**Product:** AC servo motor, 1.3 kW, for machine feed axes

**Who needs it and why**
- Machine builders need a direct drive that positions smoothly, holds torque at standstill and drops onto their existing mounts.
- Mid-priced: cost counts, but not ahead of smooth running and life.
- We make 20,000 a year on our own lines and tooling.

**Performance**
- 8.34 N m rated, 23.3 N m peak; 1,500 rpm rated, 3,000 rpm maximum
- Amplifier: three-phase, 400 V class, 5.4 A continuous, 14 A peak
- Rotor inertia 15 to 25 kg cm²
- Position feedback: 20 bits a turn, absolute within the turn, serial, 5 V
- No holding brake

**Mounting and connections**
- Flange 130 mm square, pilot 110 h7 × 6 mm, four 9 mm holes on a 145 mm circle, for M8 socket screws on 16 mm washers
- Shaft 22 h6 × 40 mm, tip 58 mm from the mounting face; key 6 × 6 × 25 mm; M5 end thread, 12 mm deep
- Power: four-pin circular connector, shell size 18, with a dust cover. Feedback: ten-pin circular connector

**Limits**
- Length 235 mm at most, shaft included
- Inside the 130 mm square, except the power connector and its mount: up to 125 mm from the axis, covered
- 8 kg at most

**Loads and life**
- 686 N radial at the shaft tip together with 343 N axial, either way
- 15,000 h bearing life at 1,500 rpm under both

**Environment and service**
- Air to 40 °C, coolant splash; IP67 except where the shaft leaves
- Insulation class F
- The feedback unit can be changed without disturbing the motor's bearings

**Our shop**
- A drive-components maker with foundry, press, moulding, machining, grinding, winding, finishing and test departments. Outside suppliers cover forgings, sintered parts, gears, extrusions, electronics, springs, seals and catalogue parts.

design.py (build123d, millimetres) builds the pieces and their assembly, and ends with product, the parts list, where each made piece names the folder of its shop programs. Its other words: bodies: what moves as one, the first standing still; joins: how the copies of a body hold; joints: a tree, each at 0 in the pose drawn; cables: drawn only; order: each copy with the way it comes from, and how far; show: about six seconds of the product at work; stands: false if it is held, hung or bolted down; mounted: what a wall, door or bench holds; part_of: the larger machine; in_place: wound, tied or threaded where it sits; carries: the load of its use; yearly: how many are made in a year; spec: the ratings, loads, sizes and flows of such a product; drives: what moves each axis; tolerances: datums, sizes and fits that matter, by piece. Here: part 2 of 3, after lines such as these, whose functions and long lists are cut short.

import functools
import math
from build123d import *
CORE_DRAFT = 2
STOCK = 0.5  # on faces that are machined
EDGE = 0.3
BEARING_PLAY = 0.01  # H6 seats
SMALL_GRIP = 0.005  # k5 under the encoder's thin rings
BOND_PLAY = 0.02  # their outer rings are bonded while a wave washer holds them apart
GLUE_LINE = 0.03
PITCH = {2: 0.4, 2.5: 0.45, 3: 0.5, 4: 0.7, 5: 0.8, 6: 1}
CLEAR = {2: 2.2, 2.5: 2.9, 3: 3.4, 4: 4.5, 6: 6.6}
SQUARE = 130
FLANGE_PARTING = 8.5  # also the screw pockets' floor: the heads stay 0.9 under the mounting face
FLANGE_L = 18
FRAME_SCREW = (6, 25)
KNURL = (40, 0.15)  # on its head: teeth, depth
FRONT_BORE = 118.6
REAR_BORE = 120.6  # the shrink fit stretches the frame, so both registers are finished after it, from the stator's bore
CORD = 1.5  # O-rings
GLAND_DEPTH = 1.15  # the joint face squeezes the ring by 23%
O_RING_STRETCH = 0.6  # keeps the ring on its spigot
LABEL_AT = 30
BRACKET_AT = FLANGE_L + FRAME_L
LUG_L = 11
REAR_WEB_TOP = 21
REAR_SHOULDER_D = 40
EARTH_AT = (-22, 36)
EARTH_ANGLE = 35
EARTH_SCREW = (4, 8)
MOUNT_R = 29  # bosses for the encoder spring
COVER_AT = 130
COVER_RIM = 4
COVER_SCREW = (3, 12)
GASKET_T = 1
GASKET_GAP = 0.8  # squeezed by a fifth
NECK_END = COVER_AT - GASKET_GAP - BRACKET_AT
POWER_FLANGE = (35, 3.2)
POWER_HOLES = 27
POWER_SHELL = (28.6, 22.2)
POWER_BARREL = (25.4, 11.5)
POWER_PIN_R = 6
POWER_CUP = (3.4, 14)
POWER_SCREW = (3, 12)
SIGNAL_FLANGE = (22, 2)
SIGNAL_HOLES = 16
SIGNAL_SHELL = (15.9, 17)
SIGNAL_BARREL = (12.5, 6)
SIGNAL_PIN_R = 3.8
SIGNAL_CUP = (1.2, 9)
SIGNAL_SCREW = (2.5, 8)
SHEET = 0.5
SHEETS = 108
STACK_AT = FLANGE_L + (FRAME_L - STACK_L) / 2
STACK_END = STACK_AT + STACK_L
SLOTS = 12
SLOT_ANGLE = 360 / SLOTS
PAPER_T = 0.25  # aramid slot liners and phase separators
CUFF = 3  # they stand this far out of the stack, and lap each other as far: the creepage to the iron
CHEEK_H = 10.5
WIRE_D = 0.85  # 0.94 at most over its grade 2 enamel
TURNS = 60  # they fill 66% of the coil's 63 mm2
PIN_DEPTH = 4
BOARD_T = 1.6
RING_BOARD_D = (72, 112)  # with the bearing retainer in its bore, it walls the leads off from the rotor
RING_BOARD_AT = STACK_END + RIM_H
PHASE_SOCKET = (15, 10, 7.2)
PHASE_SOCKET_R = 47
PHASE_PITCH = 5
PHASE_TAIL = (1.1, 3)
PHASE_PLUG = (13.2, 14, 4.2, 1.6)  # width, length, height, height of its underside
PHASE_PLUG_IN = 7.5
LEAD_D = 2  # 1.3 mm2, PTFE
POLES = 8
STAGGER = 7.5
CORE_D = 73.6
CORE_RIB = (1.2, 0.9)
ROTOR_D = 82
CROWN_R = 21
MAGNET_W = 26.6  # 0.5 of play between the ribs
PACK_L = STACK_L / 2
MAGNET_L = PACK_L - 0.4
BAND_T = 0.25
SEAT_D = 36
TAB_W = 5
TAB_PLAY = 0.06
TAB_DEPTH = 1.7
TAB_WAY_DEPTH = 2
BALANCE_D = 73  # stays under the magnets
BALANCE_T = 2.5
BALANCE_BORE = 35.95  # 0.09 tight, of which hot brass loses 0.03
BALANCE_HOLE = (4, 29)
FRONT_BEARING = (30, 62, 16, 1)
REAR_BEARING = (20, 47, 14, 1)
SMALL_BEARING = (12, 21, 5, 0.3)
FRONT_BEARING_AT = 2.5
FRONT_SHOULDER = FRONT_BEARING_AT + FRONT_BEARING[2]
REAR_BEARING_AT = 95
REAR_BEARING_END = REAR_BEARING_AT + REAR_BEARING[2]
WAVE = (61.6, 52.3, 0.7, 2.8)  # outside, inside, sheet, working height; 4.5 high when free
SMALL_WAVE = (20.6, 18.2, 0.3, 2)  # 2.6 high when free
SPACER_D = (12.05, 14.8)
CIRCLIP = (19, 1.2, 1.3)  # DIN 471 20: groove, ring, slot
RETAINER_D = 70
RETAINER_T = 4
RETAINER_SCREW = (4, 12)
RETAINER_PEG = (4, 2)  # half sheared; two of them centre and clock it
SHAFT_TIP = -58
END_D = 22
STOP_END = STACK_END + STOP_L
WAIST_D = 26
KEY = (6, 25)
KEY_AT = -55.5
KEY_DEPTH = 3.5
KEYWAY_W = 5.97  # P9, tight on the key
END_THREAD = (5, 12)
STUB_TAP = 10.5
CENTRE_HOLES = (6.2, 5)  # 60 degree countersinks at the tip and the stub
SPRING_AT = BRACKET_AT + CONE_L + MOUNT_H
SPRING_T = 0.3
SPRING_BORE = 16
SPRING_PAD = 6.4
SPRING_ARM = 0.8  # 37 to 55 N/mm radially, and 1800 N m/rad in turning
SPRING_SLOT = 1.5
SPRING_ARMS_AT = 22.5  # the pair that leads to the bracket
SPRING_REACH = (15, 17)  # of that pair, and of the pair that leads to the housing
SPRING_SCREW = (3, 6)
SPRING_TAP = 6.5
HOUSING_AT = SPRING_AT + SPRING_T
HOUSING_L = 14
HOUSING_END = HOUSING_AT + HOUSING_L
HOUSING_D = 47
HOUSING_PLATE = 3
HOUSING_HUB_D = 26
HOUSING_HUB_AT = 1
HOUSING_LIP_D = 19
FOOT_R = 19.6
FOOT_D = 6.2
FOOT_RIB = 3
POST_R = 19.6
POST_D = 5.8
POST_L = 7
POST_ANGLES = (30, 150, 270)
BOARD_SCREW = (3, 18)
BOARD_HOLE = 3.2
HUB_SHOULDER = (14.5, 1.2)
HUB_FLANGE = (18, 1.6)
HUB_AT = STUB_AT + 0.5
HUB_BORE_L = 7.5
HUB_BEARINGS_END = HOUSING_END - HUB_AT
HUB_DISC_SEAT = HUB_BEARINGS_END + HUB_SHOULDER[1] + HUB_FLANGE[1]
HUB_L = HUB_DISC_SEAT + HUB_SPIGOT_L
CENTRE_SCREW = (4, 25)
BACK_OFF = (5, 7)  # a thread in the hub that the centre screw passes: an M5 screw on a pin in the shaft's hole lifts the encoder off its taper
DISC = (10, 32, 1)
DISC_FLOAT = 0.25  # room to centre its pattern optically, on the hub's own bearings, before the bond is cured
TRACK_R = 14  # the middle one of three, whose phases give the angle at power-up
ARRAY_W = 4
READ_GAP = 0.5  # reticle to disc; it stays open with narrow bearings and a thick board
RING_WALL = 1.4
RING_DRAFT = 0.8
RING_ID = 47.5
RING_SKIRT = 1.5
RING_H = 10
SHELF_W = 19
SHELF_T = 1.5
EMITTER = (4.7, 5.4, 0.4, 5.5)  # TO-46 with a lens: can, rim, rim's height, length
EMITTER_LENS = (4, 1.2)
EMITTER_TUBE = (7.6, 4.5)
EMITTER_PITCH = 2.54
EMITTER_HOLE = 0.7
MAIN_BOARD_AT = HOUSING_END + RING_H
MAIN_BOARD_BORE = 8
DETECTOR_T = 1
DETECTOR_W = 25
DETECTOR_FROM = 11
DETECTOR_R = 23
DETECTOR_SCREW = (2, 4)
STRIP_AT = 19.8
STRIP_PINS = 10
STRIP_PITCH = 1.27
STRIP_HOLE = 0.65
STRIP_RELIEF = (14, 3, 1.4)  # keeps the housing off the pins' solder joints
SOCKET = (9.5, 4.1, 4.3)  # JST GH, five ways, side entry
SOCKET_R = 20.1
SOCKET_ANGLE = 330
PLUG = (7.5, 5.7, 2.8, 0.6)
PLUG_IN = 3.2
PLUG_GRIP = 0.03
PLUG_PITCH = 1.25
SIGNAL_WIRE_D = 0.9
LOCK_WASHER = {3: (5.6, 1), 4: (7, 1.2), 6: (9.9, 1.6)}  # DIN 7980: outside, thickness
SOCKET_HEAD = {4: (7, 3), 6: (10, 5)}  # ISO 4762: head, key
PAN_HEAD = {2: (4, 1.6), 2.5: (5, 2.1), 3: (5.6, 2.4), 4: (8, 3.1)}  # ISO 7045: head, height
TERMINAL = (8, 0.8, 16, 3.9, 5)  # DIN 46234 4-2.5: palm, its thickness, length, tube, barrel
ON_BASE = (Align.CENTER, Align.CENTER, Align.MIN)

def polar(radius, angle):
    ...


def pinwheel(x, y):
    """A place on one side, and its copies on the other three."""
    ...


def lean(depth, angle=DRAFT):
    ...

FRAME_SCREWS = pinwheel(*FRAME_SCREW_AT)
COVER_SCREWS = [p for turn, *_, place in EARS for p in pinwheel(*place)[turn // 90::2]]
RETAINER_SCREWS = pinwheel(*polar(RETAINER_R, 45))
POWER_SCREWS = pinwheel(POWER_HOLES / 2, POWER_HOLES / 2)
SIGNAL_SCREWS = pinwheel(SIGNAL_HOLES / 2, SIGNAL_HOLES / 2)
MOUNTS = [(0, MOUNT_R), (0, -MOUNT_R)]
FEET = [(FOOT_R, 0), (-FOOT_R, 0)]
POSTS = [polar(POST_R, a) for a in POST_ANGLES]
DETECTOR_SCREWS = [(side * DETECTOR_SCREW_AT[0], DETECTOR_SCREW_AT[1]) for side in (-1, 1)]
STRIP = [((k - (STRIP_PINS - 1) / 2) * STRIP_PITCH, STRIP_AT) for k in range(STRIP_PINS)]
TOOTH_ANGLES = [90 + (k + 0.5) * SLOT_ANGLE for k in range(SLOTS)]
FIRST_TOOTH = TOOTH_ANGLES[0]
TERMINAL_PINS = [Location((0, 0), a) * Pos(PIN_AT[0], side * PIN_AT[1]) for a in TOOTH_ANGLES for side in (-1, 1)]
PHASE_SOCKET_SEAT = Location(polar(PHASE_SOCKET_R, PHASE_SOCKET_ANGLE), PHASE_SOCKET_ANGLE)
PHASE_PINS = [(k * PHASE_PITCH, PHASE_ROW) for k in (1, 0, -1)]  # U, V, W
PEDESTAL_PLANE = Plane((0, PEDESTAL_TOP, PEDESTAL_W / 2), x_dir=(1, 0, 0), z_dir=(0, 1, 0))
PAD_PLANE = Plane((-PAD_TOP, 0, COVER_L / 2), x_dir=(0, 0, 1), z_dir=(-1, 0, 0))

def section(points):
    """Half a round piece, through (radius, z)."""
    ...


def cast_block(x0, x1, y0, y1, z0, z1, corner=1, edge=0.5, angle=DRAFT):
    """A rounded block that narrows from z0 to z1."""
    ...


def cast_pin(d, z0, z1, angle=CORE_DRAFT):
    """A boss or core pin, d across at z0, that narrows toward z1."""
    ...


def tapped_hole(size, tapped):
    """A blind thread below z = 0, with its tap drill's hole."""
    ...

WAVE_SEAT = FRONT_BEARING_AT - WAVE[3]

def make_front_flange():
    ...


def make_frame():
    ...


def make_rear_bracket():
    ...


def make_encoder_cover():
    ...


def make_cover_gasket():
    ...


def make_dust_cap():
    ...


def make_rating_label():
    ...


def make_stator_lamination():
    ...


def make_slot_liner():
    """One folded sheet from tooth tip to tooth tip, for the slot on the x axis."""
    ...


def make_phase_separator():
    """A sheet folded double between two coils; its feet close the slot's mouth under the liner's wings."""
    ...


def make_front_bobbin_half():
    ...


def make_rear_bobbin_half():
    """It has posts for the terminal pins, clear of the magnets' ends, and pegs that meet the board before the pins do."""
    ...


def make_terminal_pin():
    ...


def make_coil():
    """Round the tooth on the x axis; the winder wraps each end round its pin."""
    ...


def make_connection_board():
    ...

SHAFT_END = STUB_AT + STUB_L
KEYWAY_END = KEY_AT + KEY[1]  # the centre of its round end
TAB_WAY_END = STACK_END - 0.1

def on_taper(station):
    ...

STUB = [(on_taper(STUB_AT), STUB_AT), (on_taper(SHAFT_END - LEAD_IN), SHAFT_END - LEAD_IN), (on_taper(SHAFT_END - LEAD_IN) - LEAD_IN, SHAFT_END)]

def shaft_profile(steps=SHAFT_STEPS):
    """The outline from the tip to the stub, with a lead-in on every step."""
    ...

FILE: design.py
def make_shaft():
    with BuildPart() as shaft:
        revolve(section([(0, SHAFT_TIP), *shaft_profile(), *STUB, (0, SHAFT_END)]), Axis.Z)
        revolve(section([(CIRCLIP[0] / 2, REAR_BEARING_END), (WAIST_D / 2, REAR_BEARING_END), (WAIST_D / 2, REAR_BEARING_END + CIRCLIP[2]), (CIRCLIP[0] / 2, REAR_BEARING_END + CIRCLIP[2])]), Axis.Z, mode=Mode.SUBTRACT)
        for floor, width, z0, z1 in ((END_D / 2 - KEY_DEPTH, KEYWAY_W, SHAFT_TIP, KEYWAY_END), (SEAT_D / 2 - TAB_WAY_DEPTH, TAB_W, FRONT_SHOULDER, TAB_WAY_END)):
            with BuildSketch(Plane.YZ.offset(floor)):
                with Locations((0, (z0 + z1) / 2)):
                    SlotCenterToCenter(z1 - z0, width, rotation=90)
            extrude(amount=KEY[0], mode=Mode.SUBTRACT)
        with Locations(Location((0, 0, SHAFT_TIP), (180, 0, 0))):
            add(tapped_hole(*END_THREAD), mode=Mode.SUBTRACT)
        with Locations((0, 0, SHAFT_END)):
            add(tapped_hole(CENTRE_SCREW[0], STUB_TAP), mode=Mode.SUBTRACT)
        for d, end, way in zip(CENTRE_HOLES, (SHAFT_TIP, SHAFT_END), (1, -1)):
            revolve(section([(0, end), (d / 2, end), (0, end + way * lean(d / 2, 60))]), Axis.Z, mode=Mode.SUBTRACT)
    return shaft.part


def make_rotor_lamination():
    """The tab lies half the stagger off a rib: the pack that is turned over shifts its magnets by the whole of it."""
    with BuildPart() as lamination:
        with BuildSketch():
            Circle(CORE_D / 2)
            with PolarLocations(CORE_D / 2, POLES, STAGGER / 2):
                RectangleRounded(2 * CORE_RIB[1], CORE_RIB[0], 0.25)
            Circle(SEAT_D / 2, mode=Mode.SUBTRACT)
            with Locations((SEAT_D / 2, 0)):
                RectangleRounded(2 * TAB_DEPTH, TAB_W - TAB_PLAY, 0.3)
        extrude(amount=SHEET)
    return lamination.part


def make_magnet():
    with BuildPart() as magnet:
        with BuildSketch():
            with Locations((ROTOR_D / 2 - CROWN_R, 0)):
                Circle(CROWN_R)
            Rectangle(ROTOR_D, MAGNET_W, align=(Align.MIN, Align.CENTER), mode=Mode.INTERSECT)
            Circle(CORE_D / 2 + GLUE_LINE, mode=Mode.SUBTRACT)
        extrude(amount=MAGNET_L)
    return magnet.part


def make_magnet_band():
    with BuildPart() as band:
        for radius, mode in ((CROWN_R + BAND_T, Mode.ADD), (CROWN_R, Mode.SUBTRACT)):
            with BuildSketch():
                RegularPolygon(ROTOR_D / 2 - CROWN_R, POLES)
                offset(amount=radius)
            extrude(amount=MAGNET_L, mode=mode)
    return band.part


def make_balance_ring():
    with BuildPart() as ring:
        revolve(section([(BALANCE_BORE / 2, 0), (BALANCE_D / 2, 0), (BALANCE_D / 2, BALANCE_T), (BALANCE_BORE / 2 + EDGE, BALANCE_T), (BALANCE_BORE / 2, BALANCE_T - EDGE)]), Axis.Z)
        with PolarLocations(BALANCE_HOLE[1], POLES):
            Hole(BALANCE_HOLE[0] / 2)
    return ring.part


def make_bearing_retainer():
    with BuildPart() as retainer:
        Cylinder(RETAINER_D / 2, RETAINER_T, align=ON_BASE)
        Hole(REAR_SHOULDER_D / 2)
        with Locations(*RETAINER_SCREWS):
            Hole(CLEAR[RETAINER_SCREW[0]] / 2)
        with Locations(*MOUNTS):
            Cylinder(RETAINER_PEG[0] / 2, RETAINER_T + RETAINER_PEG[1], align=ON_BASE)
            Cylinder(RETAINER_PEG[0] / 2, RETAINER_PEG[1], align=ON_BASE, mode=Mode.SUBTRACT)
    return retainer.part


# ---------------------------------------------------------------- encoder

SMALL_SEAT_R = (SMALL_BEARING[1] + BOND_PLAY) / 2
HOUSING_LIP = HOUSING_L - 2 * SMALL_BEARING[2] - SMALL_WAVE[3]
HOUSING_BORE = [(SMALL_SEAT_R + EDGE, HOUSING_L), (SMALL_SEAT_R, HOUSING_L - EDGE), (SMALL_SEAT_R, HOUSING_LIP), (HOUSING_LIP_D / 2, HOUSING_LIP), (HOUSING_LIP_D / 2, 0)]
HUB_R = (SMALL_BEARING[0] + SMALL_GRIP) / 2
HUB_SPIGOT_R = DISC[0] / 2 - DISC_FLOAT
HUB_FRONT = [(HUB_R - EDGE, 0), (HUB_R, EDGE), (HUB_R, HUB_BEARINGS_END), (HUB_SHOULDER[0] / 2, HUB_BEARINGS_END), (HUB_SHOULDER[0] / 2, HUB_DISC_SEAT - HUB_FLANGE[1]), (HUB_FLANGE[0] / 2, HUB_DISC_SEAT - HUB_FLANGE[1])]
HUB_REAR = [(HUB_FLANGE[0] / 2, HUB_DISC_SEAT), (HUB_SPIGOT_R, HUB_DISC_SEAT), (HUB_SPIGOT_R, HUB_L - EDGE), (HUB_SPIGOT_R - EDGE, HUB_L)]
HUB_BORE = [(on_taper(HUB_AT + EDGE) + EDGE, 0), (on_taper(HUB_AT + EDGE), EDGE), (on_taper(HUB_AT + HUB_BORE_L), HUB_BORE_L), (CLEAR[4] / 2, HUB_BORE_L)]


def strip_relief(grow=0):
    length, width, depth = (size + 2 * grow for size in STRIP_RELIEF)
    return cast_block(-length / 2, length / 2, STRIP_AT - width / 2, STRIP_AT + width / 2, HOUSING_L + STOCK, HOUSING_L - depth, 1.2, 0.5, 3)


@functools.cache
def housing_casting():
    face, plate, seat = HOUSING_L + STOCK, HOUSING_L - HOUSING_PLATE, SMALL_SEAT_R - STOCK + 0.2
    lip = HOUSING_LIP + STOCK
    with BuildPart() as casting:
        revolve(section([(HOUSING_LIP_D / 2 - STOCK - 0.1, HOUSING_HUB_AT), (HOUSING_HUB_D / 2, HOUSING_HUB_AT, 0.5), (HOUSING_HUB_D / 2 + lean(plate, CORE_DRAFT), plate, 1), (HOUSING_D / 2 - lean(HOUSING_PLATE, 3), plate),
                         (HOUSING_D / 2, face), (seat, face), (seat - lean(face - lip, CORE_DRAFT), lip), (HOUSING_LIP_D / 2 - STOCK, lip)]), Axis.Z)
        with PolarLocations(0, 2):
            add(cast_block(SMALL_SEAT_R + 0.5, FOOT_R, -FOOT_RIB / 2, FOOT_RIB / 2, plate + 1, 2 * HOUSING_HUB_AT))
        with Locations(*FEET):
            add(cast_pin(FOOT_D + 2 * lean(plate + 1, CORE_DRAFT), plate + 1, 0))
        with Locations(*POSTS):
            add(cast_pin(POST_D + 0.6, plate + 1, HOUSING_L - POST_L, 3))
        add(strip_relief(), mode=Mode.SUBTRACT)
    return casting.part


def make_encoder_housing():
    with BuildPart() as housing:
        add(housing_casting())
        revolve(section([(0, HOUSING_L + 1), (HOUSING_D, HOUSING_L + 1), (HOUSING_D, HOUSING_L), *HOUSING_BORE, (0, 0)]), Axis.Z, mode=Mode.SUBTRACT)
        with Locations(*POSTS):
            Hole(BOARD_SCREW[0] / 2)
        with Locations(*DETECTOR_SCREWS):
            Hole(DETECTOR_SCREW[0] / 2)
        with Locations(*[Location((x, y, 0), (180, 0, 0)) for x, y in FEET]):
            add(tapped_hole(SPRING_SCREW[0], SPRING_TAP), mode=Mode.SUBTRACT)
    return housing.part


def make_encoder_hub():
    with BuildPart() as hub:
        revolve(section([*HUB_FRONT, *HUB_REAR, (CLEAR[4] / 2, HUB_L), *HUB_BORE[::-1]]), Axis.Z)
        with Locations((0, 0, HUB_L)):
            Hole(BACK_OFF[0] / 2, BACK_OFF[1])
    return hub.part


def make_encoder_spring():
    """A plate hung in slender arms, which stretch only when it turns: two pairs give along x, and two along y."""
    across = (SPRING_ARM + SPRING_SLOT) / 2
    with BuildPart() as spring:
        with BuildSketch() as flat:
            RectangleRounded(2 * FOOT_R + SPRING_ARM, 2 * SPRING_ARMS_AT + SPRING_ARM, 2)
            with Locations(*FEET):
                Circle(SPRING_PAD / 2 + SPRING_SLOT, mode=Mode.SUBTRACT)
            with GridLocations(2 * (FOOT_R - across), 0, 2, 1):
                SlotCenterToCenter(2 * SPRING_REACH[1], SPRING_SLOT, rotation=90, mode=Mode.SUBTRACT)
            with Locations(*FEET):
                Rectangle(SPRING_ARM, 2 * SPRING_REACH[1])
                Circle(SPRING_PAD / 2)
            SlotCenterToCenter(2 * MOUNT_R, SPRING_PAD, rotation=90)
            with GridLocations(0, 2 * (SPRING_ARMS_AT - across), 1, 2):
                SlotCenterToCenter(2 * SPRING_REACH[0], SPRING_SLOT, mode=Mode.SUBTRACT)
            roots = [v for v in flat.vertices() if 1 < abs(v.Y) < SPRING_PAD or abs(abs(v.X) - SPRING_PAD / 2) < 0.01 and abs(v.Y) < MOUNT_R - 1]
            fillet(roots, 0.5)
            Circle(SPRING_BORE / 2, mode=Mode.SUBTRACT)
            with Locations(*FEET, *MOUNTS):
                Circle(CLEAR[3] / 2, mode=Mode.SUBTRACT)
        extrude(amount=SPRING_T)
    return spring.part


def make_dust_ring():
    """Stands on the housing at z = 0, and carries the emitter and the main board at its top."""
    inner, top, slim = RING_ID / 2, RING_H + BOARD_T, lean(RING_H + RING_SKIRT, RING_DRAFT)
    body, rim, rim_h, _ = EMITTER
    with BuildPart() as ring:
        revolve(section([(inner + slim, -RING_SKIRT), (inner + RING_WALL, -RING_SKIRT), (inner + RING_WALL + slim, RING_H), (inner + RING_WALL + slim - 0.05, top), (inner + 0.05, top), (inner, RING_H)]), Axis.Z)
        for angle in POST_ANGLES:
            with PolarLocations(0, 1, angle):
                add(cast_block(POST_R + 1, inner + 0.8, -0.6, 0.6, RING_H, 0, 0.3, 0, RING_DRAFT))
        with Locations(*POSTS):
            add(cast_pin(POST_D + 0.2, RING_H, 0, RING_DRAFT))
            add(cast_pin(CLEAR[3] + 0.1, RING_H, 0, RING_DRAFT), mode=Mode.SUBTRACT)
        with BuildSketch(Plane.XY.offset(RING_H)):
            with Locations((0, TRACK_R - EMITTER_TUBE[0] / 2 - 0.5)):
                RectangleRounded(SHELF_W, inner, 3, align=(Align.CENTER, Align.MIN))
            Circle(inner + RING_WALL / 2, mode=Mode.INTERSECT)
            with Locations((0, STRIP_AT)):
                RectangleRounded(STRIP_PINS * STRIP_PITCH + 1, 3, 0.5, mode=Mode.SUBTRACT)
        extrude(amount=-SHELF_T)
        with Locations((0, TRACK_R)):
            add(cast_pin(EMITTER_TUBE[0], RING_H, RING_H - EMITTER_TUBE[1], 1))
            add(cast_pin(body + 0.25, RING_H, RING_H - EMITTER_TUBE[1], RING_DRAFT), mode=Mode.SUBTRACT)
            add(cast_pin(rim + 0.25, RING_H, RING_H - rim_h - 0.05, 1), mode=Mode.SUBTRACT)
    return ring.part


def make_main_board():
    with BuildPart() as board:
        with BuildSketch():
            Circle(HOUSING_D / 2)
            Circle(MAIN_BOARD_BORE / 2, mode=Mode.SUBTRACT)
            for places, d in ((POSTS, BOARD_HOLE), (STRIP, STRIP_HOLE), ([(side * EMITTER_PITCH / 2, TRACK_R) for side in (-1, 1)], EMITTER_HOLE)):
                with Locations(*places):
                    Circle(d / 2, mode=Mode.SUBTRACT)
        extrude(amount=BOARD_T)
    return board.part


def make_detector_board():
    with BuildPart() as board:
        with BuildSketch():
            with Locations((0, DETECTOR_FROM)):
                Rectangle(DETECTOR_W, DETECTOR_R, align=(Align.CENTER, Align.MIN))
            Circle(DETECTOR_R, mode=Mode.INTERSECT)
            for places, d in ((DETECTOR_SCREWS, CLEAR[2]), (STRIP, STRIP_HOLE)):
                with Locations(*places):
                    Circle(d / 2, mode=Mode.SUBTRACT)
        extrude(amount=DETECTOR_T)
    return board.part


# ---------------------------------------------------------------- bought parts

def make_code_disc():
    with BuildPart() as disc:
        revolve(section([(DISC[0] / 2 + 0.2, 0), (DISC[1] / 2, 0), (DISC[1] / 2, DISC[2]), (DISC[0] / 2, DISC[2]), (DISC[0] / 2, 0.2)]), Axis.Z)
    return disc.part


def make_emitter():
    body, rim, rim_h, length = EMITTER
    lens, crown = EMITTER_LENS
    with BuildPart() as emitter:
        with BuildSketch(Plane.XZ):
            with BuildLine():
                Polyline((0, length), (0, 0), (rim / 2, 0), (rim / 2, rim_h), (body / 2, rim_h), (body / 2, length - crown), (lens / 2, length - crown))
                TangentArc((0, length), (lens / 2, length - crown), tangent=(1, 0))
            make_face()
        revolve(axis=Axis.Z)
        with GridLocations(EMITTER_PITCH, 0, 2, 1):
            Cylinder(0.22, BOARD_T + 1, align=(Align.CENTER, Align.CENTER, Align.MAX))
    return emitter.part


def make_photo_array():
    """The reticle is the top of its glass lid."""
    with BuildPart() as array:
        Box(ARRAY_W, ARRAY_W, HUB_DISC_SEAT - HUB_BEARINGS_END - DETECTOR_T - READ_GAP, align=ON_BASE)
    return array.part


def make_pin_strip():
    with BuildPart() as strip:
        with GridLocations(STRIP_PITCH, 0, STRIP_PINS, 1), Locations((0, 0, 0.3 - DETECTOR_T)):
            Box(0.4, 0.4, RING_H + BOARD_T + 0.7, align=ON_BASE)
        with Locations((0, 0, 0), (0, 0, RING_H - DETECTOR_T - 2.5)):
            Box(STRIP_PINS * STRIP_PITCH, 2.1, 2.5, align=ON_BASE)
    return strip.part


def plug_body(size, play=0):
    """Along +y from y = 0, with a key on top."""
    width, length, height, underside = size
    with BuildPart() as body:
        with Locations((0, 0, underside - play)):
            Box(width + 2 * play, length, height + 2 * play, align=(Align.CENTER, Align.MIN, Align.MIN))
            Box(2 + 2 * play, length, height + 0.5 + 2 * play, align=(Align.CENTER, Align.MIN, Align.MIN))
    return body.part


def make_board_socket():
    with BuildPart() as socket:
        Box(*SOCKET, align=ON_BASE)
        with Locations((0, SOCKET[1] / 2 - PLUG_IN)):
            add(plug_body(PLUG, -PLUG_GRIP / 2), mode=Mode.SUBTRACT)
    return socket.part


def make_harness_plug():
    return plug_body(PLUG)


def make_phase_socket():
    with BuildPart() as socket:
        Box(*PHASE_SOCKET, align=ON_BASE)
        with Locations((0, PHASE_SOCKET[1] / 2 - PHASE_PLUG_IN)):
            add(plug_body(PHASE_PLUG, -PLUG_GRIP / 2), mode=Mode.SUBTRACT)
        with Locations(*PHASE_PINS):
            Cylinder(PHASE_TAIL[0] / 2, PHASE_TAIL[1], align=(Align.CENTER, Align.CENTER, Align.MAX))
    return socket.part


def make_phase_plug():
    return plug_body(PHASE_PLUG)


def receptacle(flange, holes, screw, shell, barrel, pins, pin_d, cup):
    with BuildPart() as part:
        with BuildSketch():
            RectangleRounded(flange[0], flange[0], (flange[0] - holes) / 2 - 0.5)
            with GridLocations(holes, holes, 2, 2):
                Circle(CLEAR[screw] / 2, mode=Mode.SUBTRACT)
        extrude(amount=flange[1])
        bore, floor = shell[0] / 2 - 2, flange[1] + 3
        revolve(section([(0, -barrel[1]), (barrel[0] / 2, -barrel[1]), (barrel[0] / 2, 0), (shell[0] / 2, 0), (shell[0] / 2, shell[1] - 1), (shell[0] / 2 - 1, shell[1]), (bore, shell[1]), (bore, floor), (0, floor)]), Axis.Z)
        with Locations((0, bore, floor)):  # the key that clocks the plug
            Box(1.6, 2, shell[1] - floor - 1, align=ON_BASE)
        with Locations(*pins):
            Cylinder(pin_d / 2, shell[1] - 4, align=ON_BASE)
            Cylinder(cup[0] / 2, cup[1], align=(Align.CENTER, Align.CENTER, Align.MAX))
    return part.part


POWER_PINS = pinwheel(POWER_PIN_R, 0)
SIGNAL_PINS = [polar(SIGNAL_PIN_R, 22.5 + 45 * k) for k in range(8)] + [(1.2, 0), (-1.2, 0)]


def make_power_receptacle():
    return receptacle(POWER_FLANGE, POWER_HOLES, POWER_SCREW[0], POWER_SHELL, POWER_BARREL, POWER_PINS, 2.4, POWER_CUP)


def make_encoder_receptacle():
    return receptacle(SIGNAL_FLANGE, SIGNAL_HOLES, SIGNAL_SCREW[0], SIGNAL_SHELL, SIGNAL_BARREL, SIGNAL_PINS, 0.8, SIGNAL_CUP)


def make_flange_gasket(flange, holes, screw, barrel):
    with BuildPart() as gasket:
        with BuildSketch():
            RectangleRounded(flange[0], flange[0], (flange[0] - holes) / 2 - 0.5)
            Circle(barrel[0] / 2 + 0.3, mode=Mode.SUBTRACT)
            with GridLocations(holes, holes, 2, 2):
                Circle(CLEAR[screw] / 2, mode=Mode.SUBTRACT)
        extrude(amount=GASKET_T)
    return gasket.part


def ball_row(bore, outside, width, play=0):
    """The room that the balls sweep; it reaches into the inner ring's raceway."""
    with BuildPart() as row, Locations((0, 0, width / 2)):
        Torus((bore + outside) / 4, 0.15 * (outside - bore) + play)
    return row.part


def make_inner_ring(bore, outside, width, corner):
    r, race = bore / 2, (bore + 0.32 * (outside - bore)) / 2
    with BuildPart() as ring:
        revolve(section([(r, 0, corner), (race, 0), (race, width), (r, width, corner)]), Axis.Z)
        add(ball_row(bore, outside, width, BEARING_PLAY), mode=Mode.SUBTRACT)
    return ring.part


def make_outer_ring(bore, outside, width, corner):
    r, seal, race = outside / 2, (bore + 0.32 * (outside - bore)) / 2 + 0.05, (outside - 0.32 * (outside - bore)) / 2
    with BuildPart() as ring:
        revolve(section([(seal, 0.3), (race, 0.3), (race, 0), (r, 0, corner), (r, width, corner), (race, width), (race, width - 0.3), (seal, width - 0.3)]), Axis.Z)
        add(ball_row(bore, outside, width))
    return ring.part


def wave_edge(radius, swing):
    return Edge.make_spline([(*polar(radius, a), swing + swing * math.cos(math.radians(3 * a))) for a in range(0, 360, 10)], periodic=True)


def make_wave_washer(outside, inside, sheet, height):
    swing = (height - sheet) / 2
    with BuildPart() as washer:
        extrude(Face.make_surface_from_curves(wave_edge(inside / 2, swing), wave_edge(outside / 2, swing)), amount=sheet, dir=(0, 0, 1))
    return washer.part


def make_bearing_spacer():
    with BuildPart() as spacer:
        Cylinder(SPACER_D[1] / 2, SMALL_WAVE[3], align=ON_BASE)
        Hole(SPACER_D[0] / 2)
    return spacer.part


def make_circlip():
    inner, back, lug, gap = CIRCLIP[0] / 2, 2.6, 4, 3.6
    across = (gap + lug) / 2
    with BuildPart() as clip:
        with BuildSketch():
            with Locations((0, 0.2 * back)):
                Circle(inner + 0.8 * back)
            with Locations((-across, -0.6 * inner), (across, -0.6 * inner)):
                Rectangle(lug, inner + lug, align=(Align.CENTER, Align.MAX))
            Circle(inner + lug, mode=Mode.INTERSECT)
            Circle(inner, mode=Mode.SUBTRACT)
            Rectangle(gap, inner + 2 * lug, align=(Align.CENTER, Align.MAX), mode=Mode.SUBTRACT)
            with Locations(*[(side * across, -math.sqrt((inner + lug / 2) ** 2 - across**2)) for side in (-1, 1)]):
                Circle(1, mode=Mode.SUBTRACT)
        extrude(amount=CIRCLIP[1])
    return clip.part


def make_o_ring(bore):
    with BuildPart() as ring:
        Torus((bore + CORD) / 2, CORD / 2)
    return ring.part


def make_key():
    with BuildPart() as key:
        Box(KEY[1], KEY[0], KEY[0], align=ON_BASE)
        chamfer(key.edges(), EDGE)
    return key.part


def make_earth_terminal():
    palm, thick, length, tube, barrel = TERMINAL
    end = length - palm / 2
    with BuildPart() as terminal:
        with BuildSketch():
            Circle(palm / 2)
            Rectangle(end - barrel + 0.5, tube - 0.4, align=(Align.MIN, Align.CENTER))
            Circle(2.15, mode=Mode.SUBTRACT)
        extrude(amount=thick)
        for d, depth, mode in ((tube, barrel, Mode.ADD), (tube - 2 * thick, barrel - 1, Mode.SUBTRACT)):
            with BuildSketch(Plane.YZ.offset(end)):
                with Locations((0, tube / 2 + 0.05)):
                    Circle(d / 2)
            extrude(amount=-depth, mode=mode)
    return terminal.part


def shank(size, length):
    tip = 0.6 * PITCH[size]
    return [(0, -length), (size / 2 - tip, -length), (size / 2, tip - length), (size / 2, 0)]


def make_socket_screw(size, length, knurled=False):
    head, key = SOCKET_HEAD[size]
    with BuildPart() as screw:
        revolve(section([*shank(size, length), (head / 2, 0), (head / 2, 0.9 * size), (0.45 * head, size), (0, size)]), Axis.Z)
        with BuildSketch(Plane.XY.offset(size)):
            RegularPolygon(key / 2, 6, major_radius=False)
        extrude(amount=-0.55 * size, mode=Mode.SUBTRACT)
        if knurled:
            with BuildSketch(Plane.XY.offset(0.15 * size)):
                with PolarLocations(head / 2 + KNURL[1], KNURL[0]):
                    RegularPolygon(2 * KNURL[1], 4)
            extrude(amount=size, mode=Mode.SUBTRACT)
    return screw.part


def make_pan_screw(size, length):
    head, height = PAN_HEAD[size]
    with BuildPart() as screw:
        revolve(section([*shank(size, length), (head / 2, 0), (head / 2, height, 0.55 * height), (0, height)]), Axis.Z)
        with BuildSketch(Plane.XY.offset(height)):
            Rectangle(0.55 * head, 0.22 * size)
            Rectangle(0.22 * size, 0.55 * head)
        extrude(amount=-0.55 * height, mode=Mode.SUBTRACT)
    return screw.part


def make_lock_washer(size):
    outside, thick = LOCK_WASHER[size]
    with BuildPart() as washer:
        Cylinder(outside / 2, thick, align=ON_BASE)
        Hole(size / 2 + 0.1)
        with Locations(Location((outside / 2, 0, thick / 2), (30, 0, 0))):
            Box(outside / 2, 0.25, 4 * thick, mode=Mode.SUBTRACT)
    return washer.part


# ---------------------------------------------------------------- assembly

MOTOR = Plane((0, 0, SQUARE / 2), x_dir=(0, -1, 0), z_dir=(-1, 0, 0)).location
OVER = Rot(180, 0, 0)


def at(station, x=0, y=0, turn=0):
    return MOTOR * Location((x, y, station), (0, 0, turn))


POWER_SEAT = at(BRACKET_AT) * PEDESTAL_PLANE.location
POWER_PLACE = POWER_SEAT * Pos(0, 0, GASKET_GAP)
SIGNAL_SEAT = at(COVER_AT) * PAD_PLANE.location
SIGNAL_PLACE = SIGNAL_SEAT * Pos(0, 0, GASKET_GAP)
SOCKET_PLACE = at(MAIN_BOARD_AT + BOARD_T, *polar(SOCKET_R, SOCKET_ANGLE), SOCKET_ANGLE - 90)
PLUG_PLACE = SOCKET_PLACE * Pos(0, SOCKET[1] / 2 - PLUG_IN)
EARTH_PLACE = at(BRACKET_AT + REAR_WEB_TOP, *EARTH_AT, EARTH_ANGLE) * OVER
SQUEEZE = (GASKET_GAP - GASKET_T) / 2
PHASE_SOCKET_PLACE = at(RING_BOARD_AT + BOARD_T) * PHASE_SOCKET_SEAT
PHASE_PLUG_PLACE = PHASE_SOCKET_PLACE * Pos(0, PHASE_SOCKET[1] / 2 - PHASE_PLUG_IN)
FRONT_O_RING = FRONT_BORE - O_RING_STRETCH
REAR_O_RING = REAR_BORE - O_RING_STRETCH
ROW_AT = STACK_AT + (PACK_L - MAGNET_L) / 2
ROWS = [(ROW_AT, STAGGER / 2 + 180 / POLES), (ROW_AT + PACK_L, -STAGGER / 2 + 180 / POLES)]
SPACER_AT = HOUSING_END - SMALL_BEARING[2] - SMALL_WAVE[3]
SMALL_BEARINGS_AT = [HOUSING_END - SMALL_BEARING[2], SPACER_AT - SMALL_BEARING[2]]

if __name__ == "__main__":
    stator_lamination, rotor_lamination = make_stator_lamination(), make_rotor_lamination()
    slot_liner, phase_separator, terminal_pin, coil = make_slot_liner(), make_phase_separator(), make_terminal_pin(), make_coil()
    magnet, magnet_band, balance_ring = make_magnet(), make_magnet_band(), make_balance_ring()
    small_inner, small_outer = make_inner_ring(*SMALL_BEARING), make_outer_ring(*SMALL_BEARING)
    frame_screw, retainer_screw = make_socket_screw(*FRAME_SCREW, knurled=True), make_socket_screw(*RETAINER_SCREW)
    cover_screw, signal_screw, spring_screw = make_pan_screw(*COVER_SCREW), make_pan_screw(*SIGNAL_SCREW), make_pan_screw(*SPRING_SCREW)
    board_screw, detector_screw = make_pan_screw(*BOARD_SCREW), make_pan_screw(*DETECTOR_SCREW)
    frame_washer, lock_washer, small_washer = make_lock_washer(6), make_lock_washer(4), make_lock_washer(3)
    assembly = Compound(children=[
        at(0) * make_front_flange(),  # Front flange-1
        at(FLANGE_L) * make_frame(),  # Frame-1
        at(BRACKET_AT) * make_rear_bracket(),  # Rear bracket-1
        at(COVER_AT) * make_encoder_cover(),  # Encoder cover-1
        at(BRACKET_AT + NECK_END + SQUEEZE) * make_cover_gasket(),  # Cover gasket-1

        at(LABEL_AT) * make_rating_label(),  # Rating label-1
        at(FLANGE_L + GLAND_DEPTH / 2) * make_o_ring(FRONT_O_RING),  # Front O-ring-1
        at(BRACKET_AT - GLAND_DEPTH / 2) * make_o_ring(REAR_O_RING),  # Rear O-ring-1
        *[at(FLANGE_PARTING, *p) * OVER * frame_washer for p in FRAME_SCREWS],  # Frame washer
        *[at(BRACKET_AT + LUG_L, *p) * frame_washer for p in FRAME_SCREWS],  # Frame washer
        *[at(FLANGE_PARTING - LOCK_WASHER[6][1], *p) * OVER * frame_screw for p in FRAME_SCREWS],  # Frame screw
        *[at(BRACKET_AT + LUG_L + LOCK_WASHER[6][1], *p) * frame_screw for p in FRAME_SCREWS],  # Frame screw
        *[at(COVER_AT + COVER_RIM, *p) * small_washer for p in COVER_SCREWS],  # Small washer
        *[POWER_PLACE * Pos(*p, POWER_FLANGE[1]) * small_washer for p in POWER_SCREWS],  # Small washer
        *[at(MAIN_BOARD_AT + BOARD_T, *p) * small_washer for p in POSTS],  # Small washer
        *[at(COVER_AT + COVER_RIM + LOCK_WASHER[3][1], *p) * cover_screw for p in COVER_SCREWS],  # Cover screw
        *[POWER_PLACE * Pos(*p, POWER_FLANGE[1] + LOCK_WASHER[3][1]) * cover_screw for p in POWER_SCREWS],  # Power receptacle screw
        POWER_SEAT * Pos(0, 0, SQUEEZE) * make_flange_gasket(POWER_FLANGE, POWER_HOLES, POWER_SCREW[0], POWER_BARREL),  # Power gasket-1
        POWER_PLACE * make_power_receptacle(),  # Power receptacle-1
        POWER_PLACE * Pos(0, 0, POWER_FLANGE[1]) * make_dust_cap(),  # Dust cap-1
        SIGNAL_SEAT * Pos(0, 0, SQUEEZE) * make_flange_gasket(SIGNAL_FLANGE, SIGNAL_HOLES, SIGNAL_SCREW[0], SIGNAL_BARREL),  # Encoder gasket-1
        SIGNAL_PLACE * make_encoder_receptacle(),  # Encoder receptacle-1
        *[SIGNAL_PLACE * Pos(*p, SIGNAL_FLANGE[1]) * signal_screw for p in SIGNAL_SCREWS],  # Encoder receptacle screw
        *[at(STACK_AT + k * SHEET) * stator_lamination for k in range(SHEETS)],  # Stator lamination
        *[at(STACK_AT - CUFF, turn=k * SLOT_ANGLE) * slot_liner for k in range(SLOTS)],  # Slot liner
        at(STACK_AT, turn=FIRST_TOOTH) * OVER * make_front_bobbin_half(),  # Front bobbin half-1
        at(STACK_END, turn=FIRST_TOOTH) * make_rear_bobbin_half(),  # Rear bobbin half-1
        *[at(STACK_END + CHEEK_H - PIN_DEPTH) * place * terminal_pin for place in TERMINAL_PINS],  # Terminal pin
        *[at(STACK_AT, turn=a) * coil for a in TOOTH_ANGLES],  # Coil
        *[at(STACK_AT - CUFF, turn=k * SLOT_ANGLE) * phase_separator for k in range(SLOTS)],  # Phase separator
        at(RING_BOARD_AT) * make_connection_board(),  # Connection board-1
        PHASE_SOCKET_PLACE * make_phase_socket(),  # Phase socket-1
        PHASE_PLUG_PLACE * make_phase_plug(),  # Phase plug-1
        EARTH_PLACE * make_earth_terminal(),  # Earth terminal-1
        EARTH_PLACE * Pos(0, 0, TERMINAL[1]) * lock_washer,  # Lock washer-1
        EARTH_PLACE * Pos(0, 0, TERMINAL[1] + LOCK_WASHER[4][1]) * make_pan_screw(*EARTH_SCREW),  # Earth screw-1
        at(0) * make_shaft(),  # Shaft-1
        at(KEY_AT + KEY[1] / 2, END_D / 2 - KEY_DEPTH) * Rot(0, 90, 0) * make_key(),  # Key-1
        *[at(STACK_END - k * SHEET) * OVER * rotor_lamination for k in range(SHEETS // 2)],  # Rotor lamination
        *[at(STACK_END - (k + 1) * SHEET) * rotor_lamination for k in range(SHEETS // 2, SHEETS)],  # Rotor lamination
        *[at(z, turn=a + k * 360 / POLES) * magnet for z, a in ROWS for k in range(POLES)],  # Magnet
        *[at(z, turn=a) * magnet_band for z, a in ROWS],  # Magnet band
        at(STOP_END + BALANCE_T) * OVER * balance_ring,  # Balance ring-1
        at(STACK_AT - BALANCE_T) * balance_ring,  # Balance ring-2
        at(FRONT_BEARING_AT) * make_inner_ring(*FRONT_BEARING),  # Front bearing inner-1
        at(FRONT_BEARING_AT) * make_outer_ring(*FRONT_BEARING),  # Front bearing outer-1
        at(WAVE_SEAT) * make_wave_washer(*WAVE),  # Wave washer-1
        at(REAR_BEARING_AT) * make_inner_ring(*REAR_BEARING),  # Rear bearing inner-1
        at(REAR_BEARING_AT) * make_outer_ring(*REAR_BEARING),  # Rear bearing outer-1
        at(REAR_BEARING_END) * make_circlip(),  # Circlip-1
        at(REAR_BEARING_AT - RETAINER_T) * make_bearing_retainer(),  # Bearing retainer-1
        *[at(REAR_BEARING_AT - RETAINER_T, *p) * OVER * retainer_screw for p in RETAINER_SCREWS],  # Retainer screw
        at(HUB_AT) * make_encoder_hub(),  # Encoder hub-1
        at(HUB_AT + HUB_L) * lock_washer,  # Lock washer-2
        at(HUB_AT + HUB_L + LOCK_WASHER[4][1]) * make_socket_screw(*CENTRE_SCREW),  # Centre screw-1
        at(HUB_AT + HUB_DISC_SEAT) * make_code_disc(),  # Code disc-1
        *[at(z) * small_inner for z in SMALL_BEARINGS_AT],  # Encoder bearing inner
        *[at(z) * small_outer for z in SMALL_BEARINGS_AT],  # Encoder bearing outer
        at(SPACER_AT) * make_bearing_spacer(),  # Bearing spacer-1
        at(SPACER_AT) * make_wave_washer(*SMALL_WAVE),  # Encoder wave washer-1
        at(HOUSING_AT) * make_encoder_housing(),  # Encoder housing-1
        at(SPRING_AT) * make_encoder_spring(),  # Encoder spring-1
        *[at(SPRING_AT, *p) * OVER * spring_screw for p in FEET],  # Spring screw
        *[at(HOUSING_AT, *p) * spring_screw for p in MOUNTS],  # Spring screw
        at(HOUSING_END) * make_detector_board(),  # Detector board-1
        *[at(HOUSING_END + DETECTOR_T, *p) * detector_screw for p in DETECTOR_SCREWS],  # Detector screw
        at(HOUSING_END + DETECTOR_T, 0, TRACK_R) * make_photo_array(),  # Photo array-1
        at(HOUSING_END + DETECTOR_T, 0, STRIP_AT) * make_pin_strip(),  # Pin strip-1
        at(HOUSING_END) * make_dust_ring(),  # Dust ring-1
        at(MAIN_BOARD_AT, 0, TRACK_R) * OVER * make_emitter(),  # Emitter-1
        at(MAIN_BOARD_AT) * make_main_board(),  # Main board-1
        *[at(MAIN_BOARD_AT + BOARD_T + LOCK_WASHER[3][1], *p) * board_screw for p in POSTS],  # Board screw
        SOCKET_PLACE * make_board_socket(),  # Board socket-1
        PLUG_PLACE * make_harness_plug(),  # Harness plug-1
    ])


def copies(name, first, last=None):
    """Copies 1 to first, or first to last."""
    return [f"{name}-{k}" for k in (range(first, last + 1) if last else range(1, first + 1))]


def made(folder, material, finish, **more):
    return {"folder": folder, "material": material, "finish": finish, **more}


def bought(name, material, finish, grams, **more):
    return {"bought": name, "material": material, "finish": finish, "grams": grams, **more}


def screw(standard, size, finish="zinc steel"):
    return {"bought": f"{standard} M{size[0]}x{size[1]}", "finish": finish}


def along(place, point, way):
    """A cable's point and direction, given in the coordinates of a placed piece."""
    start = (place * Pos(*point)).position
    ahead = ((place * Pos(*point) * Pos(*way)).position - start).normalized()
    return ["stator", [round(v, 2) for v in start], [round(v, 3) for v in ahead]]


def round_about(radius, angle, station, way):
    return along(MOTOR, (*polar(radius, angle), station), (*polar(1, angle + 90 * way), 0))


def phase_lead(k, pin, colour):
    """From the plug round the back of the connection board, and up the pedestal; k counts from the outside."""
    height = PHASE_PLUG[3] + PHASE_PLUG[2] / 2
    radius, station = PHASE_SOCKET_R + 3 * (1 - k), RING_BOARD_AT + BOARD_T + height
    return {"d": LEAD_D, "finish": f"{colour} plastic", "through": [
        along(PHASE_PLUG_PLACE, ((1 - k) * PHASE_PITCH, PHASE_PLUG[1], height), (0, 1, 0)), *[round_about(radius, a, station, 1) for a in (10, 40, 66 + 8 * k)],
        along(MOTOR, (pin[0], RING_BOARD_D[1] / 2 + 1, station), (0, 1, 0)), along(POWER_PLACE, (*pin, -POWER_CUP[1]), (0, 0, 1))]}


def earth_lead(pin):
    """Behind the phase leads, up the pedestal."""
    return {"d": LEAD_D, "finish": "green plastic", "through": [
        along(EARTH_PLACE, (TERMINAL[2] - TERMINAL[0] / 2, 0, TERMINAL[3] / 2), (1, 0, 0)), along(POWER_PLACE, (*pin, -POWER_CUP[1] - 9), (0, 0, 1)), along(POWER_PLACE, (*pin, -POWER_CUP[1]), (0, 0, 1))]}


def harness_wire(k, colour):
    """From the plug, under the encoder with a loop of slack, to a cup of the receptacle."""
    radius, station = RING_ID / 2 + 6.5 + 0.75 * k, MAIN_BOARD_AT - 1 + 1.1 * k
    loop = [round_about(radius, a, station, -1) for a in (SOCKET_ANGLE - 22, 270, 235)]
    return {"d": SIGNAL_WIRE_D, "finish": f"{colour} plastic", "through": [
        along(PLUG_PLACE, ((2 - k) * PLUG_PITCH, PLUG[1], 2), (0, 1, 0)), *loop, along(MOTOR, (-RING_ID / 2 - 3, -9, station), (0, 1, 0)),
        along(SIGNAL_PLACE, (*SIGNAL_PINS[(3, 2, 8, 1, 0)[k]], -SIGNAL_CUP[1]), (0, 0, 1))]}


FRONT, REAR, UP, FAR = [1, 0, 0], [-1, 0, 0], [0, 0, 1], [0, 1, 0]
STATOR_SHEETS, ROTOR_SHEETS = copies("Stator lamination", SHEETS), copies("Rotor lamination", SHEETS)
ROTOR_PACKS = {"rear pack": ROTOR_SHEETS[:SHEETS // 2], "front pack": ROTOR_SHEETS[SHEETS // 2:]}
LINERS, SEPARATORS, COILS, PINS = copies("Slot liner", SLOTS), copies("Phase separator", SLOTS), copies("Coil", SLOTS), copies("Terminal pin", 2 * SLOTS)
MAGNETS = copies("Magnet", 2 * POLES)


def put(names, way, travel):
    return {"put": [names] if isinstance(names, str) else names, "from": way, "travel": travel}


def stack(name, sheets, way):
    """Sheets laid on each other over a keyed mandrel, and baked into a pack."""
    return {"group": name, "steps": [{"put": sheets[:1]}, *[put(sheet, way, 5) for sheet in sheets[1:]]]}


def outward(angle):
    x, y = polar(1, angle)
    return [0, round(-x, 4), round(y, 4)]


product = {
    "name": "AC servo motor 1.3 kW, 130 mm flange",
    "yearly": 20000,
    "pieces": {
        "Front flange": made("front_flange", "aluminium A380", "black paint"),  # its mounting face and pilot are masked, and stay bright
        "Frame": made("frame", "aluminium 6063-T6", "black paint"),
        "Rear bracket": made("rear_bracket", "aluminium A380", "black paint"),
        "Encoder cover": made("encoder_cover", "aluminium A380", "black paint"),
        "Cover gasket": made("cover_gasket", "rubber NBR", "black rubber"),
        "Dust cap": made("dust_cap", "TPE", "black plastic"),
        "Stator lamination": made("stator_lamination", "electrical steel M400-50A", "steel"),
        "Front bobbin half": made("front_bobbin_half", "PPS-GF40", "#c9b48c plastic"),
        "Rear bobbin half": made("rear_bobbin_half", "PPS-GF40", "#c9b48c plastic"),
        "Connection board": made("connection_board", "FR4", "green plastic"),
        "Shaft": made("shaft", "steel C45", "bright steel"),
        "Rotor lamination": made("rotor_lamination", "electrical steel M400-50A", "steel"),  # from a strip of its own, not the stator's centre, since a die gives one piece
        "Balance ring": made("balance_ring", "brass C260", "brass"),
        "Bearing retainer": made("bearing_retainer", "structural steel S355", "zinc steel"),
        "Encoder housing": made("encoder_housing", "aluminium A380", "aluminium"),
        "Encoder hub": made("encoder_hub", "stainless steel 303", "stainless steel"),
        "Encoder spring": made("encoder_spring", "stainless spring steel 301", "stainless steel"),
        "Dust ring": made("dust_ring", "PBT-GF30", "black plastic"),
        "Main board": made("main_board", "FR4", "green plastic"),
        "Detector board": made("detector_board", "FR4", "green plastic"),
        "Coil": bought(f"enamelled copper winding wire {WIRE_D} mm, class 180, {TURNS} turns", "copper", "copper", 51),
        "Slot liner": bought(f"aramid slot insulation paper {PAPER_T} mm, class H, creased strip, 60 long", "aramid paper", "#e6dfc4 plastic", 0.6),
        "Phase separator": bought(f"aramid slot wedge {PAPER_T} mm, class H, T fold, 60 long", "aramid paper", "#e6dfc4 plastic", 0.4),
        "Terminal pin": bought("knurled winding terminal pin 1.2 x 10, tinned", "brass", "tin", 0.1),
        "Phase socket": bought("keyed board header, side entry, 3 ways, 5 mm pitch, 600 V 15 A, 150 C", "PPS-GF40", "black plastic", 1.6),
        "Phase plug": bought("keyed cable plug with a latch, 3 ways, 5 mm pitch, 600 V 15 A, 150 C", "PPS-GF40", "black plastic", 1.4),
        "Magnet": bought("arc magnet, sintered neodymium N42SH, 26.6 x 4.2 x 26.6", "neodymium", "nickel", 18.4),
        "Magnet band": bought("aramid roving in epoxy, banding tape", "aramid fibre", "#c9a43a plastic", 2.4),
        "Front bearing inner": bought("ball bearing 6206-2RS, 30 x 62 x 16", "bearing steel 100Cr6", "bright steel", 60),
        "Front bearing outer": bought("ball bearing 6206-2RS, 30 x 62 x 16", "bearing steel 100Cr6", "bright steel", 140),
        "Rear bearing inner": bought("BEARING 6204", "bearing steel 100Cr6", "bright steel", 31),
        "Rear bearing outer": bought("BEARING 6204", "bearing steel 100Cr6", "bright steel", 75),
        "Encoder bearing inner": bought("BEARING 6801", "bearing steel 100Cr6", "bright steel", 2),
        "Encoder bearing outer": bought("BEARING 6801", "bearing steel 100Cr6", "bright steel", 4),
        "Wave washer": bought("wave spring washer for bearing 6206, 61.6 x 52.3 x 0.7, 120 N", "spring steel", "bright steel", 4.6, flexible=True),
        "Encoder wave washer": bought("wave spring washer for bearing 6801, 20.6 x 18.2 x 0.3, 20 N", "spring steel", "bright steel", 0.2, flexible=True),
        "Bearing spacer": bought("ground inner ring spacer 12 x 14.8 x 2", "bearing steel 100Cr6", "bright steel", 0.9),
        "Circlip": bought("shaft circlip DIN 471 20 x 1.2, groove 19 x 1.3", "spring steel", "blackened spring steel", 1.3),
        "Key": bought("square-ended parallel key DIN6885 B 6 x 6 x 25, steel C45", "steel C45", "bright steel", 7.1),
        "Front O-ring": {"bought": f"ORING {FRONT_O_RING:g}x{CORD}", "material": "rubber FKM"},
        "Rear O-ring": {"bought": f"ORING {REAR_O_RING:g}x{CORD}", "material": "rubber FKM"},
        "Power receptacle": bought("sealed power receptacle, MS3102 shell 18, insert 18-10P, 4 pins, 500 V 23 A", "aluminium", "#2b2d2b paint", 30),
        "Power gasket": bought("flange gasket for shell 18 receptacle, 1 mm", "rubber NBR", "black rubber", 0.8),
        "Encoder receptacle": bought("sealed signal receptacle with a 22 mm square flange, 10 pins, 200 V 3 A", "zinc", "nickel", 18),
        "Encoder gasket": bought("flange gasket for the signal receptacle, 1 mm", "rubber NBR", "black rubber", 0.4),
        "Earth terminal": bought("bare ring terminal DIN 46234, 1 to 2.5 mm2, M4", "copper, tinned", "tin", 0.8),
        "Code disc": bought("absolute code disc, chrome on glass, nonius tracks of 1024, 1023 and 992 lines, 32 x 10 x 1", "glass", "clear", 1.8),
        "Emitter": bought("encoder LED, 850 nm, TO-46 can with a collimating lens, 2 degrees half angle, 20 mA, 125 C", "kovar and glass", "nickel", 0.3),
        "Photo array": bought("three-track photodiode array with amplifiers and a chrome reticle, DFN-12, 3.3 V, 125 C", "glass", "#2a2440 plastic", 0.05),
        "Pin strip": bought("board stacking pin header 1x10, 1.27 mm pitch, 9 mm", "brass, gold plated", "black plastic", 0.3),
        "Board socket": bought("board socket JST GH SM05B-GHS-TB, 5 ways, 1 A", "PA6", "#efe9d8 plastic", 0.2),
        "Harness plug": bought("cable plug JST GHR-05V-S, 5 ways, 1 A", "PA6", "#efe9d8 plastic", 0.1),
        "Rating label": bought("self-adhesive polyester label 36 x 28", "PET", "white plastic", 0.2),
        "Frame screw": screw("ISO4762", FRAME_SCREW, "#77766e steel"),
        "Retainer screw": screw("ISO4762", RETAINER_SCREW),
        "Centre screw": screw("ISO4762", CENTRE_SCREW),
        "Cover screw": screw("ISO7045", COVER_SCREW),
        "Power receptacle screw": screw("ISO7045", POWER_SCREW),
        "Encoder receptacle screw": screw("ISO7045", SIGNAL_SCREW),
        "Earth screw": screw("ISO7045", EARTH_SCREW),
        "Spring screw": screw("ISO7045", SPRING_SCREW),
        "Board screw": screw("ISO7045", BOARD_SCREW),
        "Detector screw": screw("ISO7045", DETECTOR_SCREW),
        "Frame washer": bought("spring lock washer M6, DIN 7980, square section, 6.1 x 9.9 x 1.6", "spring steel", "blackened steel", 0.5),
        "Lock washer": bought("spring lock washer M4, DIN 7980, square section, 4.1 x 7 x 1.2", "spring steel", "zinc steel", 0.2),
        "Small washer": bought("spring lock washer M3, DIN 7980, square section, 3.1 x 5.6 x 1", "spring steel", "zinc steel", 0.1),
    },
    "bodies": {
        "stator": ["Front flange-1"],
        "rotor": ["Shaft-1", "Key-1", *ROTOR_SHEETS, *MAGNETS, *copies("Magnet band", 2), *copies("Balance ring", 2), "Front bearing inner-1", "Rear bearing inner-1", "Circlip-1",
                  "Encoder hub-1", "Lock washer-2", "Centre screw-1", "Code disc-1", *copies("Encoder bearing inner", 2), "Bearing spacer-1"],
    },
    # Screws that have no spring washer are set with a locking compound, which is not listed as a join
    "joins": [
        *[[a, b, "glue"] for pack in (STATOR_SHEETS, *ROTOR_PACKS.values()) for a, b in zip(pack, pack[1:])],  # bonding varnish on the strip
        *[[sheet, "Frame-1", "press"] for sheet in STATOR_SHEETS],  # the frame is shrunk on
        ["Front bobbin half-1", STATOR_SHEETS[0], "glue"],  # impregnating varnish, which bonds the whole winding
        ["Rear bobbin half-1", STATOR_SHEETS[-1], "glue"],
        *[[coil, bobbin, "glue"] for bobbin in ("Front bobbin half-1", "Rear bobbin half-1") for coil in COILS],
        *[[liner, COILS[k - 3], "glue"] for k, liner in enumerate(LINERS)],
        *[[separator, liner, "glue"] for separator, liner in zip(SEPARATORS, LINERS)],
        *[[pin, "Rear bobbin half-1", "press"] for pin in PINS],
        *[[pin, COILS[k // 2], "solder"] for k, pin in enumerate(PINS)],
        *[[pin, "Connection board-1", "solder"] for pin in PINS],
        ["Phase socket-1", "Connection board-1", "solder"],
        ["Phase plug-1", "Phase socket-1", "press"],
        *[[sheet, "Shaft-1", "press"] for sheet in ROTOR_SHEETS],
        *[[ring, "Shaft-1", "press"] for ring in copies("Balance ring", 2)],
        *[[magnet, ROTOR_SHEETS[3 * SHEETS // 4 if k < POLES else SHEETS // 4], "glue"] for k, magnet in enumerate(MAGNETS)],
        *[[magnet, f"Magnet band-{k // POLES + 1}", "glue"] for k, magnet in enumerate(MAGNETS)],
        ["Front bearing inner-1", "Shaft-1", "press"],
        ["Rear bearing inner-1", "Shaft-1", "press"],
        ["Circlip-1", "Shaft-1", "snap"],
        ["Key-1", "Shaft-1", "press"],
        *[[ring, "Encoder hub-1", "press"] for ring in copies("Encoder bearing inner", 2)],
        *[[ring, "Encoder housing-1", "glue"] for ring in copies("Encoder bearing outer", 2)],
        ["Code disc-1", "Encoder hub-1", "glue"],
        ["Photo array-1", "Detector board-1", "solder"],
        ["Pin strip-1", "Detector board-1", "solder"],
        ["Pin strip-1", "Main board-1", "solder"],
        ["Emitter-1", "Main board-1", "solder"],
        ["Board socket-1", "Main board-1", "solder"],
        ["Harness plug-1", "Board socket-1", "press"],
        ["Dust cap-1", "Power receptacle-1", "press"],  # pulled off before the motor is plugged in
        ["Rating label-1", "Frame-1", "glue"],
    ],
    "joints": [{"name": "shaft", "type": "hinge", "on": "stator", "moves": "rotor", "at": [0, 0, SQUARE / 2], "axis": FRONT}],
    "drives": [{"joint": "shaft", "by": ["Coil-1", "Magnet-1"], "rated": 8.34, "peak": 23.3, "speed": 18000, "brake": False}],
    # Power: three-phase 400 V, 5.4 A (14 A peak) from the amplifier, to pins A, B, C of the power receptacle;
    #   three 1.3 mm2 leads and a keyed plug to the connection board, four coils a phase, star point on the board.
    # Encoder: 5 V, 0.1 A from the amplifier, 0 V, an RS-485 pair and the shield, from the encoder receptacle
    # No brake or fan. The motor never hangs on the mains itself: fuses, overload protection and safe torque-off belong to the amplifier.
    "cables": [
        *[phase_lead(k, POWER_PINS[k], colour) for k, colour in enumerate(("red", "white", "blue"))],  # U, V, W
        earth_lead(POWER_PINS[3]),
        *[harness_wire(k, colour) for k, colour in enumerate(("green", "white", "blue", "black", "red"))],  # shield, B, A, 0 V, 5 V
    ],
    "order": [
        {"put": ["Frame-1"]},
        {"group": "wound stator", "steps": [
            stack("stator pack", STATOR_SHEETS, REAR),
            {"put": ["@stator pack"]},
            put(LINERS, REAR, 65),
            put("Front bobbin half-1", FRONT, 10),
            {"group": "terminal ring", "steps": [{"put": ["Rear bobbin half-1"]}, put(PINS, REAR, 10)]},
            put("@terminal ring", REAR, 10),
            {"put": COILS, "in_place": "wound"},
            put(SEPARATORS, FRONT, 75),
            {"group": "ring board", "steps": [{"put": ["Connection board-1"]}, put("Phase socket-1", REAR, 5)]},
            put("@ring board", REAR, 10)]},
        put("@wound stator", REAR, 80),  # once the frame has cooled, its front end and both registers are finished
